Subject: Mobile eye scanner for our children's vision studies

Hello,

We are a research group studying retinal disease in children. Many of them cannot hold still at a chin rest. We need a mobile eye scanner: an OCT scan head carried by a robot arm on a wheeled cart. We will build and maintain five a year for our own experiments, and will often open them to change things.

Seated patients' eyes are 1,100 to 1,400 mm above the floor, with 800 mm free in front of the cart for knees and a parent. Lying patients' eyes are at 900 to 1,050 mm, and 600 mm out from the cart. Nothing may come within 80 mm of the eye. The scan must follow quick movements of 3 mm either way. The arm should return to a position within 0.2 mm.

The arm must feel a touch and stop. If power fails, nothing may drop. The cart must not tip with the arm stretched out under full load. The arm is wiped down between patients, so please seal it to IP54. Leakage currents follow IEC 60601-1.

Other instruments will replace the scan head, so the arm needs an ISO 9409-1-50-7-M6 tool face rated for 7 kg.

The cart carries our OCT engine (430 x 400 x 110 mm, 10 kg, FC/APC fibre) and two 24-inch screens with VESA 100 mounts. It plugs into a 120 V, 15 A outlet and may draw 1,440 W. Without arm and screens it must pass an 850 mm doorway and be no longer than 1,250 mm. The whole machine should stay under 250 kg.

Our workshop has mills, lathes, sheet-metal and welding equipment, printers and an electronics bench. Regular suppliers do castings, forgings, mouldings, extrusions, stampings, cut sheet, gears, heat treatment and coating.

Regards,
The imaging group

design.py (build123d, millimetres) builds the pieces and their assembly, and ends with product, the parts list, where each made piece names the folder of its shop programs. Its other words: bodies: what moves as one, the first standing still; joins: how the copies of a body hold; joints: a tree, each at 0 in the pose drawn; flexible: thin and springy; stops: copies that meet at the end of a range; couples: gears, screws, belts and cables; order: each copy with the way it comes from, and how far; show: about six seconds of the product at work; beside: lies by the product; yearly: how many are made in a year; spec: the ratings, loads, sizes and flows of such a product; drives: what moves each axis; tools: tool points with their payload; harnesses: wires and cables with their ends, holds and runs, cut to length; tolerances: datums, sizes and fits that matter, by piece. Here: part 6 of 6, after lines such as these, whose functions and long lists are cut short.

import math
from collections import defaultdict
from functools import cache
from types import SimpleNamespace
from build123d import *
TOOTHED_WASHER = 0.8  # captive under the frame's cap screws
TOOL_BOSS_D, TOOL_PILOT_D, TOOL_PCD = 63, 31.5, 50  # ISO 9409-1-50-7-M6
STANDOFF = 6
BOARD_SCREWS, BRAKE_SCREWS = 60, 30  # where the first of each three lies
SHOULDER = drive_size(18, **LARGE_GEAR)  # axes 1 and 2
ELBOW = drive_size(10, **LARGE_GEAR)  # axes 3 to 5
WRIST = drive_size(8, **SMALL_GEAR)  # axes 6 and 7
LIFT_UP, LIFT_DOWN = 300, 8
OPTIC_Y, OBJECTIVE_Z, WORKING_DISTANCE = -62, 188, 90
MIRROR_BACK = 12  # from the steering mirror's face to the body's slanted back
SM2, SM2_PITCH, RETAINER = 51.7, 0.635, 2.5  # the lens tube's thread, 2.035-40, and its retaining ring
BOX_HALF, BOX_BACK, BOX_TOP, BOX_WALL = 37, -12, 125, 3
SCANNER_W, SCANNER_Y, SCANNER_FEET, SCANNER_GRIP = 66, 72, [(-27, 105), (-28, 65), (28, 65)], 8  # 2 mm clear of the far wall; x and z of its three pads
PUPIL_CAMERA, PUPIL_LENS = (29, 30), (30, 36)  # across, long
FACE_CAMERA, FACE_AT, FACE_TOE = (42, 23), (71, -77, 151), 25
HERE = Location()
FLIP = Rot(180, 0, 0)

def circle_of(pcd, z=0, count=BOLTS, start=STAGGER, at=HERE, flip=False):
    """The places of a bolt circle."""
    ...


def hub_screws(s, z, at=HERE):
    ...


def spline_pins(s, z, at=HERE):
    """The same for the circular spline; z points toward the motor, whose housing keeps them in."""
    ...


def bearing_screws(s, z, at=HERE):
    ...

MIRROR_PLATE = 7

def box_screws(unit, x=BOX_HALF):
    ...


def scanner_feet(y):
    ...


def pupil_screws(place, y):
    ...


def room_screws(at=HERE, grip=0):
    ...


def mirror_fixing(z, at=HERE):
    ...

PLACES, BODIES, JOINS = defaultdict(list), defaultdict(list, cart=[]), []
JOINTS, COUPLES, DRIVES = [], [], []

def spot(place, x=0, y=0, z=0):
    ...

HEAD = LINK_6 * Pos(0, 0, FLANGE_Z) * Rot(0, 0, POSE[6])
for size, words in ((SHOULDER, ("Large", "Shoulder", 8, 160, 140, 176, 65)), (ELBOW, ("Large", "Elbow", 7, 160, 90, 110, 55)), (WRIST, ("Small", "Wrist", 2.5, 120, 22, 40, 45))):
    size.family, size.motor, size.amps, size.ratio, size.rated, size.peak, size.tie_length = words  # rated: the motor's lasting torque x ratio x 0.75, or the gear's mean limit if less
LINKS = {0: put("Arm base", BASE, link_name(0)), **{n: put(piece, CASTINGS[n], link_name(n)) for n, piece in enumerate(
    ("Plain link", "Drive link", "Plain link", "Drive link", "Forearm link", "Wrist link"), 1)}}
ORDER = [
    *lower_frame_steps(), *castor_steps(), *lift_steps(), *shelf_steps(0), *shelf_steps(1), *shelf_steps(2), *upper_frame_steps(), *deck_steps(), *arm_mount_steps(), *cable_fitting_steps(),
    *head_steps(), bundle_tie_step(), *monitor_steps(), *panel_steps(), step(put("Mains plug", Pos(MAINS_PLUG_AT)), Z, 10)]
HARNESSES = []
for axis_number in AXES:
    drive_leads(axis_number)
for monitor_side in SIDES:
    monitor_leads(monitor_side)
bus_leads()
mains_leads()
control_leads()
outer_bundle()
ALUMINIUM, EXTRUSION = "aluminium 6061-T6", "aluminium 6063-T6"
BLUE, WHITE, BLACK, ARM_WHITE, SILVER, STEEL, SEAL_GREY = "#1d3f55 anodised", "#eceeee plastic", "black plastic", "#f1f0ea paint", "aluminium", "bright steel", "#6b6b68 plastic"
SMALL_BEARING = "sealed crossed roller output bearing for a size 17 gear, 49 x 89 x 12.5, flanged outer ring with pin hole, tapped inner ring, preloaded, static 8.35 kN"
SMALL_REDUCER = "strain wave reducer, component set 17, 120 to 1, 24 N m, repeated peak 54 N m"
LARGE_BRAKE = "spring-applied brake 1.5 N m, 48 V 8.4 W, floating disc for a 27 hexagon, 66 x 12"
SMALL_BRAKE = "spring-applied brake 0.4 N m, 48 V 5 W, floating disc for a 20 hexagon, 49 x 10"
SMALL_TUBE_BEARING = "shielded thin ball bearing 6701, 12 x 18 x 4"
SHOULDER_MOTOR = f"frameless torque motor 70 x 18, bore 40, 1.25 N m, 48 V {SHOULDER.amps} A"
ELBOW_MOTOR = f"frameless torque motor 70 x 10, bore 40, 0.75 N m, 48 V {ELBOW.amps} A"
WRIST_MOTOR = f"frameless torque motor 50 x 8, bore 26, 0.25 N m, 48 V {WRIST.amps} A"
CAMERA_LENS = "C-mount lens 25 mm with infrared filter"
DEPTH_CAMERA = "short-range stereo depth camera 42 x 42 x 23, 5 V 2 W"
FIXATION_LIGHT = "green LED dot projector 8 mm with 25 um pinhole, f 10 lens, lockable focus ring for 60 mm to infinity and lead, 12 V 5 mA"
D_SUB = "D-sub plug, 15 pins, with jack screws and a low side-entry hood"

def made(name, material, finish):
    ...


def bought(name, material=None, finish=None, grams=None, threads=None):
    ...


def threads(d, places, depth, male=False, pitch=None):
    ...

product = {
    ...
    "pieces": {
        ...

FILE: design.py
        "Large brake disc": bought(LARGE_BRAKE, "steel", STEEL, 30),
        "Large motor encoder ring": bought("magnetic encoder ring 42 on a hub, absolute 18 bit", "stainless steel", "dark grey steel", 20),
        "Large link encoder ring": bought("magnetic encoder ring 33, absolute 19 bit", "stainless steel", "dark grey steel", 8),
        "Small torque sensor": made("Small torque sensor", "aluminium 7075-T6", SILVER),
        "Small gear housing": made("Small gear housing", "aluminium 7075-T6", SILVER),
        "Small end cap": made("Small end cap", ALUMINIUM, SILVER),
        "Small drive board": made("Small drive board", "FR4", "green"),
        "Small gauge foil": bought("strain gauge bridge on foil, eight grids, 66 mm", "polyimide", "#c87a1e plastic", 1),
        "Small output bearing inner ring": bought(SMALL_BEARING, "bearing steel", STEEL, 110, threads(WRIST.screw, bearing_screws(WRIST, -WRIST.bearing_end), WRIST.screw + 4)),
        "Small output bearing outer ring": bought(SMALL_BEARING, "bearing steel", STEEL, 140, threads(3, circle_of(WRIST.out_pcd, -WRIST.rim, start=0), WRIST.flange - WRIST.rim)),
        "Small flexspline": bought(SMALL_REDUCER, "alloy steel", STEEL, 38, threads(WRIST.hub_screw, hub_screws(WRIST, -WRIST.hub), WRIST.boss)),
        "Small circular spline": bought(SMALL_REDUCER, "alloy steel", "blackened steel", 70),
        "Small wave generator": bought(SMALL_REDUCER, "alloy steel", STEEL, 45),
        "Small shaft seal": bought("rotary shaft seal 17 x 23 x 3, NBR", "rubber NBR", "black rubber", 1),
        "Small tube seal": bought("rotary shaft seal 12 x 16 x 3, NBR", "rubber NBR", "black rubber", 0.4),
        "Small gear seal": bought("axial lip seal 43 x 57 x 1.3, NBR", "rubber NBR", "black rubber", 0.7),
        "Small tube bearing inner ring": bought(SMALL_TUBE_BEARING, "bearing steel", STEEL, 1.2),
        "Small tube bearing outer ring": bought(SMALL_TUBE_BEARING, "bearing steel", STEEL, 1.9),
        "Small rotor hub": made("Small rotor hub", "stainless steel 303", "stainless steel"),
        "Small wire anchor": made("Small wire anchor", "PA12", BLACK),
        "Small rotor bearing inner ring": bought("BEARING 6803"),
        "Small rotor bearing outer ring": bought("BEARING 6803"),
        "Small brake": bought(SMALL_BRAKE, "steel", "blackened steel", 95, threads(3, circle_of(WRIST.brake_pcd, -WRIST.brake_end, 3, BOARD_SCREWS, flip=True), 7)),
        "Small brake disc": bought(SMALL_BRAKE, "steel", STEEL, 12),
        "Small motor encoder ring": bought("magnetic encoder ring 34 on a hub, absolute 18 bit", "stainless steel", "dark grey steel", 14),
        "Small link encoder ring": bought("magnetic encoder ring 25, absolute 19 bit", "stainless steel", "dark grey steel", 5),
        "Shoulder motor housing": made("Shoulder motor housing", ALUMINIUM, SILVER),
        "Shoulder rotor shaft": made("Shoulder rotor shaft", "alloy steel 42CrMo4", STEEL),
        "Shoulder cable tube": made("Shoulder cable tube", "stainless steel 303", "stainless steel"),
        "Shoulder stator": bought(SHOULDER_MOTOR, "laminated steel and copper", "copper", 270),
        "Shoulder rotor": bought(SHOULDER_MOTOR, "steel with neodymium magnets", "nickel", 112),
        "Elbow motor housing": made("Elbow motor housing", ALUMINIUM, SILVER),
        "Elbow rotor shaft": made("Elbow rotor shaft", "alloy steel 42CrMo4", STEEL),
        "Elbow cable tube": made("Elbow cable tube", "stainless steel 303", "stainless steel"),
        "Elbow stator": bought(ELBOW_MOTOR, "laminated steel and copper", "copper", 175),
        "Elbow rotor": bought(ELBOW_MOTOR, "steel with neodymium magnets", "nickel", 70),
        "Wrist motor housing": made("Wrist motor housing", ALUMINIUM, SILVER),
        "Wrist rotor shaft": made("Wrist rotor shaft", "alloy steel 42CrMo4", STEEL),
        "Wrist cable tube": made("Wrist cable tube", "stainless steel 303", "stainless steel"),
        "Wrist stator": bought(WRIST_MOTOR, "laminated steel and copper", "copper", 72),
        "Wrist rotor": bought(WRIST_MOTOR, "steel with neodymium magnets", "nickel", 28),
        "Board standoff": bought("hexagon standoff M3 x 6, male and female", "brass", "nickel", 1, threads(3, HERE, 5, male=True) + threads(3, Pos(0, 0, STANDOFF), 4.5)),
        "Sensor lead clip": bought("miniature P-clip for 2.2 to 2.4 cable, 5 wide, M3, stainless", "stainless steel", STEEL, 0.2),
        "Head adapter": made("Head adapter", ALUMINIUM, SILVER),
        "Head tongue": made("Head tongue", ALUMINIUM, SILVER),
        "Head body": made("Head body", "PA12", WHITE),
        "Scanner box": made("Scanner box", "PA12", WHITE),
        "Scanner box lid": made("Scanner box lid", "PA12", WHITE),
        "Right camera bracket": made("Right camera bracket", "PA12", WHITE),
        "Left camera bracket": made("Left camera bracket", "PA12", WHITE),
        "Lower camera bracket": made("Lower camera bracket", "PA12", WHITE),
        "Objective ring": made("Objective ring", "PA12", WHITE),
        "Relay spacer": made("Relay spacer", "PA12", BLACK),
        "Lamp ring": made("Lamp ring", "PA12", "#5c6064 plastic"),
        "Lamp board": made("Lamp board", "FR4", "black"),
        "Galvanometer scanner": bought("two-axis galvanometer scanner, 5 mm beam, 15 V", "aluminium", "black paint", 330, threads(3, box_screws("scanner", BOX_HALF - BOX_WALL) + scanner_feet(SCANNER_Y), 7)),
        "Steering mirror": bought("voice-coil fast steering mirror, 44 x 50 case, +-1.5 degrees, 15 V, with a position sensor on each axis, D-sub 15", "aluminium", "black paint", 190, threads(3, mirror_fixing(MIRROR_BACK + MIRROR_PLATE), 7)),
        "Mirror plug shell": bought(D_SUB, "steel", "nickel", 8),
        "Mirror plug hood": bought(D_SUB, "ABS", BLACK, 8),
        "Fold mirror": bought("mirror 15 mm on a 45 degree mount with two lockable tip and tilt screws", "aluminium", "black paint", 60, threads(3, box_screws("mirror", BOX_HALF - BOX_WALL), 7)),
        "Focus lens": bought("electrically tunable lens, 10 mm aperture, +-13 dioptres, near infrared, 5 V 0.3 A", "aluminium", "black paint", 20),
        "Fixation light": bought(FIXATION_LIGHT, "aluminium", "black paint", 3),
        "Fixation lens": bought(FIXATION_LIGHT, "glass", "clear", 0.2),
        "Fibre collimator": bought("fibre collimator 12 mm with lockable focus, 1060 nm, FC/APC", "stainless steel", "stainless steel", 15),
        "Relay lens": bought("achromatic lens 50.8 mm, f 125, near infrared", "glass", "clear", 60),
        "Objective lens": bought("achromatic lens 50.8 mm, f 100, near infrared", "glass", "#5ac8e6 plastic", 60),
        "Dichroic mirror": bought("long-pass dichroic plate 50 x 35 x 1, 650 nm edge", "glass", "clear", 4),
        "Lens tube": bought("SM2 lens tube for 50.8 mm optics on a square plate, with locking groove", "aluminium", "black paint", 95, threads(SM2, Pos(0, 0, OBJECTIVE_Z - 4), 5, False, SM2_PITCH)),
        "Lens retaining ring": bought("retaining ring with SM2 thread, 46 clear, 2.5 thick", "aluminium", "black paint", 2, threads(SM2, Pos(0, 0, RETAINER), RETAINER, True, SM2_PITCH)),
        "Light pipe": bought("light pipe 5 x 17", "PC", "clear", 0.4),
        "Lamp driver": bought("LED strobe driver module 12 V 50 mA with three trigger outputs and one for a fixation light", "epoxy", BLACK, 6),
        "Pupil camera": bought("USB 3 machine vision camera 29 x 29 x 30, C-mount, 5 V 3 W", "aluminium", "black paint", 53, threads(25.4, HERE, 4.5, False, 0.794) + threads(3, pupil_screws(HERE, PUPIL_CAMERA[0] / 2), 4.5)),
        "Pupil camera lens": bought(CAMERA_LENS, "aluminium", "black paint", 50, threads(25.4, HERE, 4, True, 0.794)),
        "Pupil lens filter": bought(CAMERA_LENS, "glass", "#6a6f5a plastic", 3),
        "Face camera": bought(DEPTH_CAMERA, "aluminium", SILVER, 56, threads(3, [Pos(0, y, -FACE_CAMERA[1]) * FLIP for y in (-10, 10)], 5)),
        "Face camera window": bought(DEPTH_CAMERA, "glass", "#101a18 plastic", 4),
        "Room camera": bought("wide stereo depth camera 90 x 25 x 25, 5 V 3 W", "aluminium", "black paint", 72, threads(3, room_screws(), 5)),
        "USB plug": bought("moulded USB-C plug with locking screws", "PVC", BLACK, 8),
        "Trigger plug": bought("push-pull plug, 6 pins", "brass", "nickel", 9),
        "Insert M3": bought("INSERT M3x4"),
        "Insert M4": bought("INSERT M4x6"),
        "Nut M4": bought("ISO4032 M4", finish="zinc steel"),
        "Clinch nut M4": bought("CLINCH M4"),
        "Dowel pin 6x12": bought("ISO2338 6x12"),
        "Dowel pin 6x16": bought("ISO2338 6x16"),
        "Dowel pin 3x8": bought("ISO2338 3x8"),
        "Dowel pin 4x10": bought("ISO2338 4x10"),
        "Hardened pin 3x8": bought("hardened dowel pin 3 m6 x 8, steel, ISO 8734", "hardened steel, 60 HRC", STEEL, 0.4),
        "Hardened pin 3x12": bought("hardened dowel pin 3 m6 x 12, steel, ISO 8734", "hardened steel, 60 HRC", STEEL, 0.7),
        "Hardened pin 4x12": bought("hardened dowel pin 4 m6 x 12, steel, ISO 8734", "hardened steel, 60 HRC", STEEL, 1.2),
        "Hardened pin 4x22": bought("hardened dowel pin 4 m6 x 22, steel, ISO 8734", "hardened steel, 60 HRC", STEEL, 2.2),
        "Hardened pin 6x16": bought("hardened dowel pin 6 m6 x 16, steel, ISO 8734", "hardened steel, 60 HRC", STEEL, 3.5),
        "Hardened pin 6x30": bought("hardened dowel pin 6 m6 x 30, steel, ISO 8734", "hardened steel, 60 HRC", STEEL, 6.6),
        "Bundle clamp": made("Bundle clamp", "PA12", BLACK),
        "Arm cable clamp": made("Arm cable clamp", "PA12", BLACK),
        "Earth terminal": bought("earth terminal for slotted profiles, M8, to 6 mm2", "brass", "brass", 45),
        "Mains plug": bought("moulded hospital-grade mains plug NEMA 5-15P, 125 V 15 A", "PVC", BLACK, 40),
        "Flex adapter": bought("adapter module from 20-way flex to a 6-pin socket", "epoxy", BLACK, 5),
        "Washer M8": bought("ISO7089 M8", finish="blackened steel"),
        "Washer M6": bought("ISO7089 M6"),
        "Hardened washer M4": bought("small hardened washer 4.3 x 8 x 0.5, 300 HV", "hardened steel", STEEL, 0.14),

        "Diamond pin 6x16": bought("diamond locating pin 6 x 16, hardened", "steel", STEEL, 4),
        "Panel screw M8x16": bought("button head screw with collar M8 x 16, 10.9", "steel", "blackened steel", 11, threads(8, HERE, 16, male=True)),
        "Bonding screw M8x16": bought("socket cap screw M8 x 16, 8.8, with captive toothed washer", "steel", "blackened steel", 13, threads(8, HERE, 16 - TOOTHED_WASHER, male=True)),
        "Bonding screw M8x25": bought("socket cap screw M8 x 25, 8.8, with captive toothed washer", "steel", "blackened steel", 16, threads(8, HERE, 25 - TOOTHED_WASHER, male=True)),
        "Lift bearing cover": made("Lift bearing cover", ALUMINIUM, SILVER),
        "Shaft circlip": bought("shaft circlip DIN 471 20 x 1.2, groove 19 x 1.3", "spring steel", "blackened steel", 1.3),
        "Lens wave washer": {**bought("wave spring washer 50.6 x 46.4 x 0.4, three waves, free height 6.2, 18 N at 4", "stainless spring steel", STEEL, 1), "flexible": True},
        "Set screw M3x8, thread lock": bought("ISO4026 M3x8"),
        "Button screw M3x4, thread lock": bought("ISO7380 M3x4"),
        "Button screw M3x5": bought("ISO7380 M3x5"),
        "Button screw M3x5, thread lock": bought("ISO7380 M3x5", finish="zinc steel"),
        "Button screw M3x6, thread lock": bought("ISO7380 M3x6"),
        "Button screw M3x8": bought("ISO7380 M3x8"),
        "Button screw M3x10": bought("ISO7380 M3x10"),
        "Button screw M4x6": bought("ISO7380 M4x6"),
        "Button screw M4x16": bought("ISO7380 M4x16"),
        "Button screw M5x10": bought("ISO7380 M5x10"),
        "Button screw M8x16": bought("ISO7380 M8x16", finish="blackened steel"),
        "Button screw M8x16, thread lock": bought("ISO7380 M8x16", finish="blackened steel"),
        "Cap screw M3x8": bought("ISO4762 M3x8"),
        "Cap screw M3x10": bought("ISO4762 M3x10"),
        "Cap screw M3x10, thread lock": bought("ISO4762 M3x10"),
        "Cap screw M3x12": bought("ISO4762 M3x12"),
        "Cap screw M3x12, thread lock": bought("ISO4762 M3x12"),
        "Cap screw M3x14, thread lock": bought("ISO4762 M3x14"),
        "Cap screw M3x16": bought("ISO4762 M3x16"),
        "Cap screw M3x16, thread lock": bought("ISO4762 M3x16"),
        "Cap screw M3x45, thread lock": bought("ISO4762 M3x45"),
        "Cap screw M4x10": bought("ISO4762 M4x10", finish="blackened steel"),
        "Cap screw M4x10, thread lock": bought("ISO4762 M4x10"),
        "Cap screw M4x12, thread lock": bought("ISO4762 M4x12", finish="zinc steel"),
        "Cap screw M4x16, thread lock": bought("ISO4762 M4x16"),
        "Cap screw M4x20, thread lock": bought("ISO4762 M4x20"),
        "Cap screw M4x22, thread lock": bought("ISO4762 M4x22"),
        "Cap screw M4x25, thread lock": bought("ISO4762 M4x25", finish="zinc steel"),
        "Cap screw M4x55, thread lock": bought("ISO4762 M4x55"),
        "Cap screw M4x65, thread lock": bought("ISO4762 M4x65"),
        "Cap screw M5x20": bought("ISO4762 M5x20"),
        "Cap screw M5x20, thread lock": bought("ISO4762 M5x20"),
        "Cap screw M5x25": bought("ISO4762 M5x25"),
        "Cap screw M5x70": bought("ISO4762 M5x70"),
        "Cap screw M6x14, thread lock": bought("ISO4762 M6x14"),
        "Cap screw M6x20, thread lock": bought("ISO4762 M6x20"),
        "Cap screw M8x16": bought("ISO4762 M8x16", finish="blackened steel"),
        "Cap screw M8x20": bought("ISO4762 M8x20", finish="blackened steel"),
        "Cap screw M8x25": bought("ISO4762 M8x25", finish="blackened steel"),
        "Cap screw M8x30": bought("ISO4762 M8x30", finish="blackened steel"),
        "Cap screw M8x45": bought("ISO4762 M8x45", finish="blackened steel"),
        "Cap screw M10x30": bought("ISO4762 M10x30", finish="blackened steel"),
        "Countersunk screw M3x12, thread lock": bought("ISO10642 M3x12"),
        "Countersunk screw M5x12, thread lock": bought("ISO10642 M5x12"),
    },
    "bodies": dict(BODIES),
    "joins": JOINS,
    "joints": JOINTS,
    "couples": COUPLES,
    "drives": DRIVES,
    "stops": [{"joint": "lift", "at": -LIFT_DOWN, "between": ["Lift column-1", "Lift foot plate-1"]}, {"joint": "lift", "at": LIFT_UP, "between": ["Ball nut-1", "Stop washer-1"]}],
    "tools": [{"on": "Tool flange-1", "at": spot(HEAD, TOOL_PCD / 2 + 4), "payload_kg": 7}],  # the flange's rating, of which the scan head already takes 3 kg
    "tolerances": {  # the pilots that centre each wave generator in its gear, and the pins beside them
        **{f"{s.family} gear housing": {"features": [{"at": [0, s.gear_d / 2, 2 - s.gear_end], "size": "H7"}, *[{"at": spot(pin, z=-3), "position": 0.02} for pin in spline_pins(s, -s.spline_at)]]}
           for s in (SHOULDER, WRIST)},
        **{f"{s.motor} motor housing": {"features": [{"at": [0, s.gear_d / 2 - 0.015, -s.gear_end - 1], "size": "h7"}]} for s in (SHOULDER, ELBOW, WRIST)}},
    "beside": ["Mains plug-1"],
    # Supply rails:
    #   120 V 12 A from the wall, through the main switch with its 15 A breaker and the isolation transformer, to arm controller, lift controller, computer, OCT engine and both monitors.
    #     The cord's earth goes from the switch's earth block straight to the frame, and toothed screws and slot nuts bond each member to the next.
    #   48 V, rated 10 A lasting and 25 A peak, from the arm controller through the arm cable and the bus to the seven drive boards; each makes its own 12 V and 3.3 V.
    #     The controller shares this among the axes, which never all run at full power, and is set to draw at most 4 A from the mains. These 480 W leave the drives less than 480 / 48 - 1.1 = 8.9 A from the mains, at a peak too. The two wrist boards lie behind a 6 A fuse on the board of axis 5.
    #   48 V 1.1 A for the seven brakes, on a line of its own through the safety relay, with a 0.5 A fuse on each board.
    #   24 V 6 A from the lift controller to the lift motor, its brake and encoder, both end switches and both fans.
    #   15 V 2 A and 12 V from the OCT engine to the galvanometers, the steering mirror, the focus lens and the lamp driver; 5 V from the computer to the six cameras; all in the outer bundle.
    # Each joint: motor on the board's bridge (J1), brake on its switch (J4), torque sensor on its amplifier (J5); both encoder chips are on the board.
    # Both stop buttons open two channels of the arm controller. Its safety relay cuts the drives' 48 V and the brake line, which no coasting motor can feed,
    # and opens both torque-off channels of the lift controller, whose brake then closes. The start button starts the computer.
    # The arm's base moves in the open notch, so the lift runs only while the operator holds its button, on two channels; it stops within 1 mm of letting go.
    # The axes' ranges are the bare arm's. With this head and cart the controller keeps axis 6 above -60, and the head out of the cart's outline.
    # With 7 kg it keeps lasting movement to postures that load the shoulder with less than 140 N m.
    "harnesses": HARNESSES,
    "order": ORDER,
    "show": [
        {"move": {"lift": 170, "axis 2": 14, "axis 4": -26, "axis 6": 12}, "seconds": 2},
        {"move": {"axis 1": 20, "axis 3": -12, "axis 5": 20, "axis 7": -24}, "seconds": 1.2},
        {"move": {"axis 1": -20, "axis 3": 12, "axis 5": -20, "axis 7": 24}, "seconds": 1.6},
        {"move": {"axis 1": 0, "axis 3": 0, "axis 5": 0, "axis 7": 0, "axis 2": 20, "axis 4": -40, "axis 6": 60}, "seconds": 1.2},
        {"move": {"axis 2": 24, "axis 4": -42, "axis 6": 108}, "seconds": 1},
        {"move": {"lift": 0, "axis 2": 0, "axis 4": 0, "axis 6": 0}, "seconds": 2}],
    "spec": {"grams": 205000, "volts": 120, "watts": 1440},
}
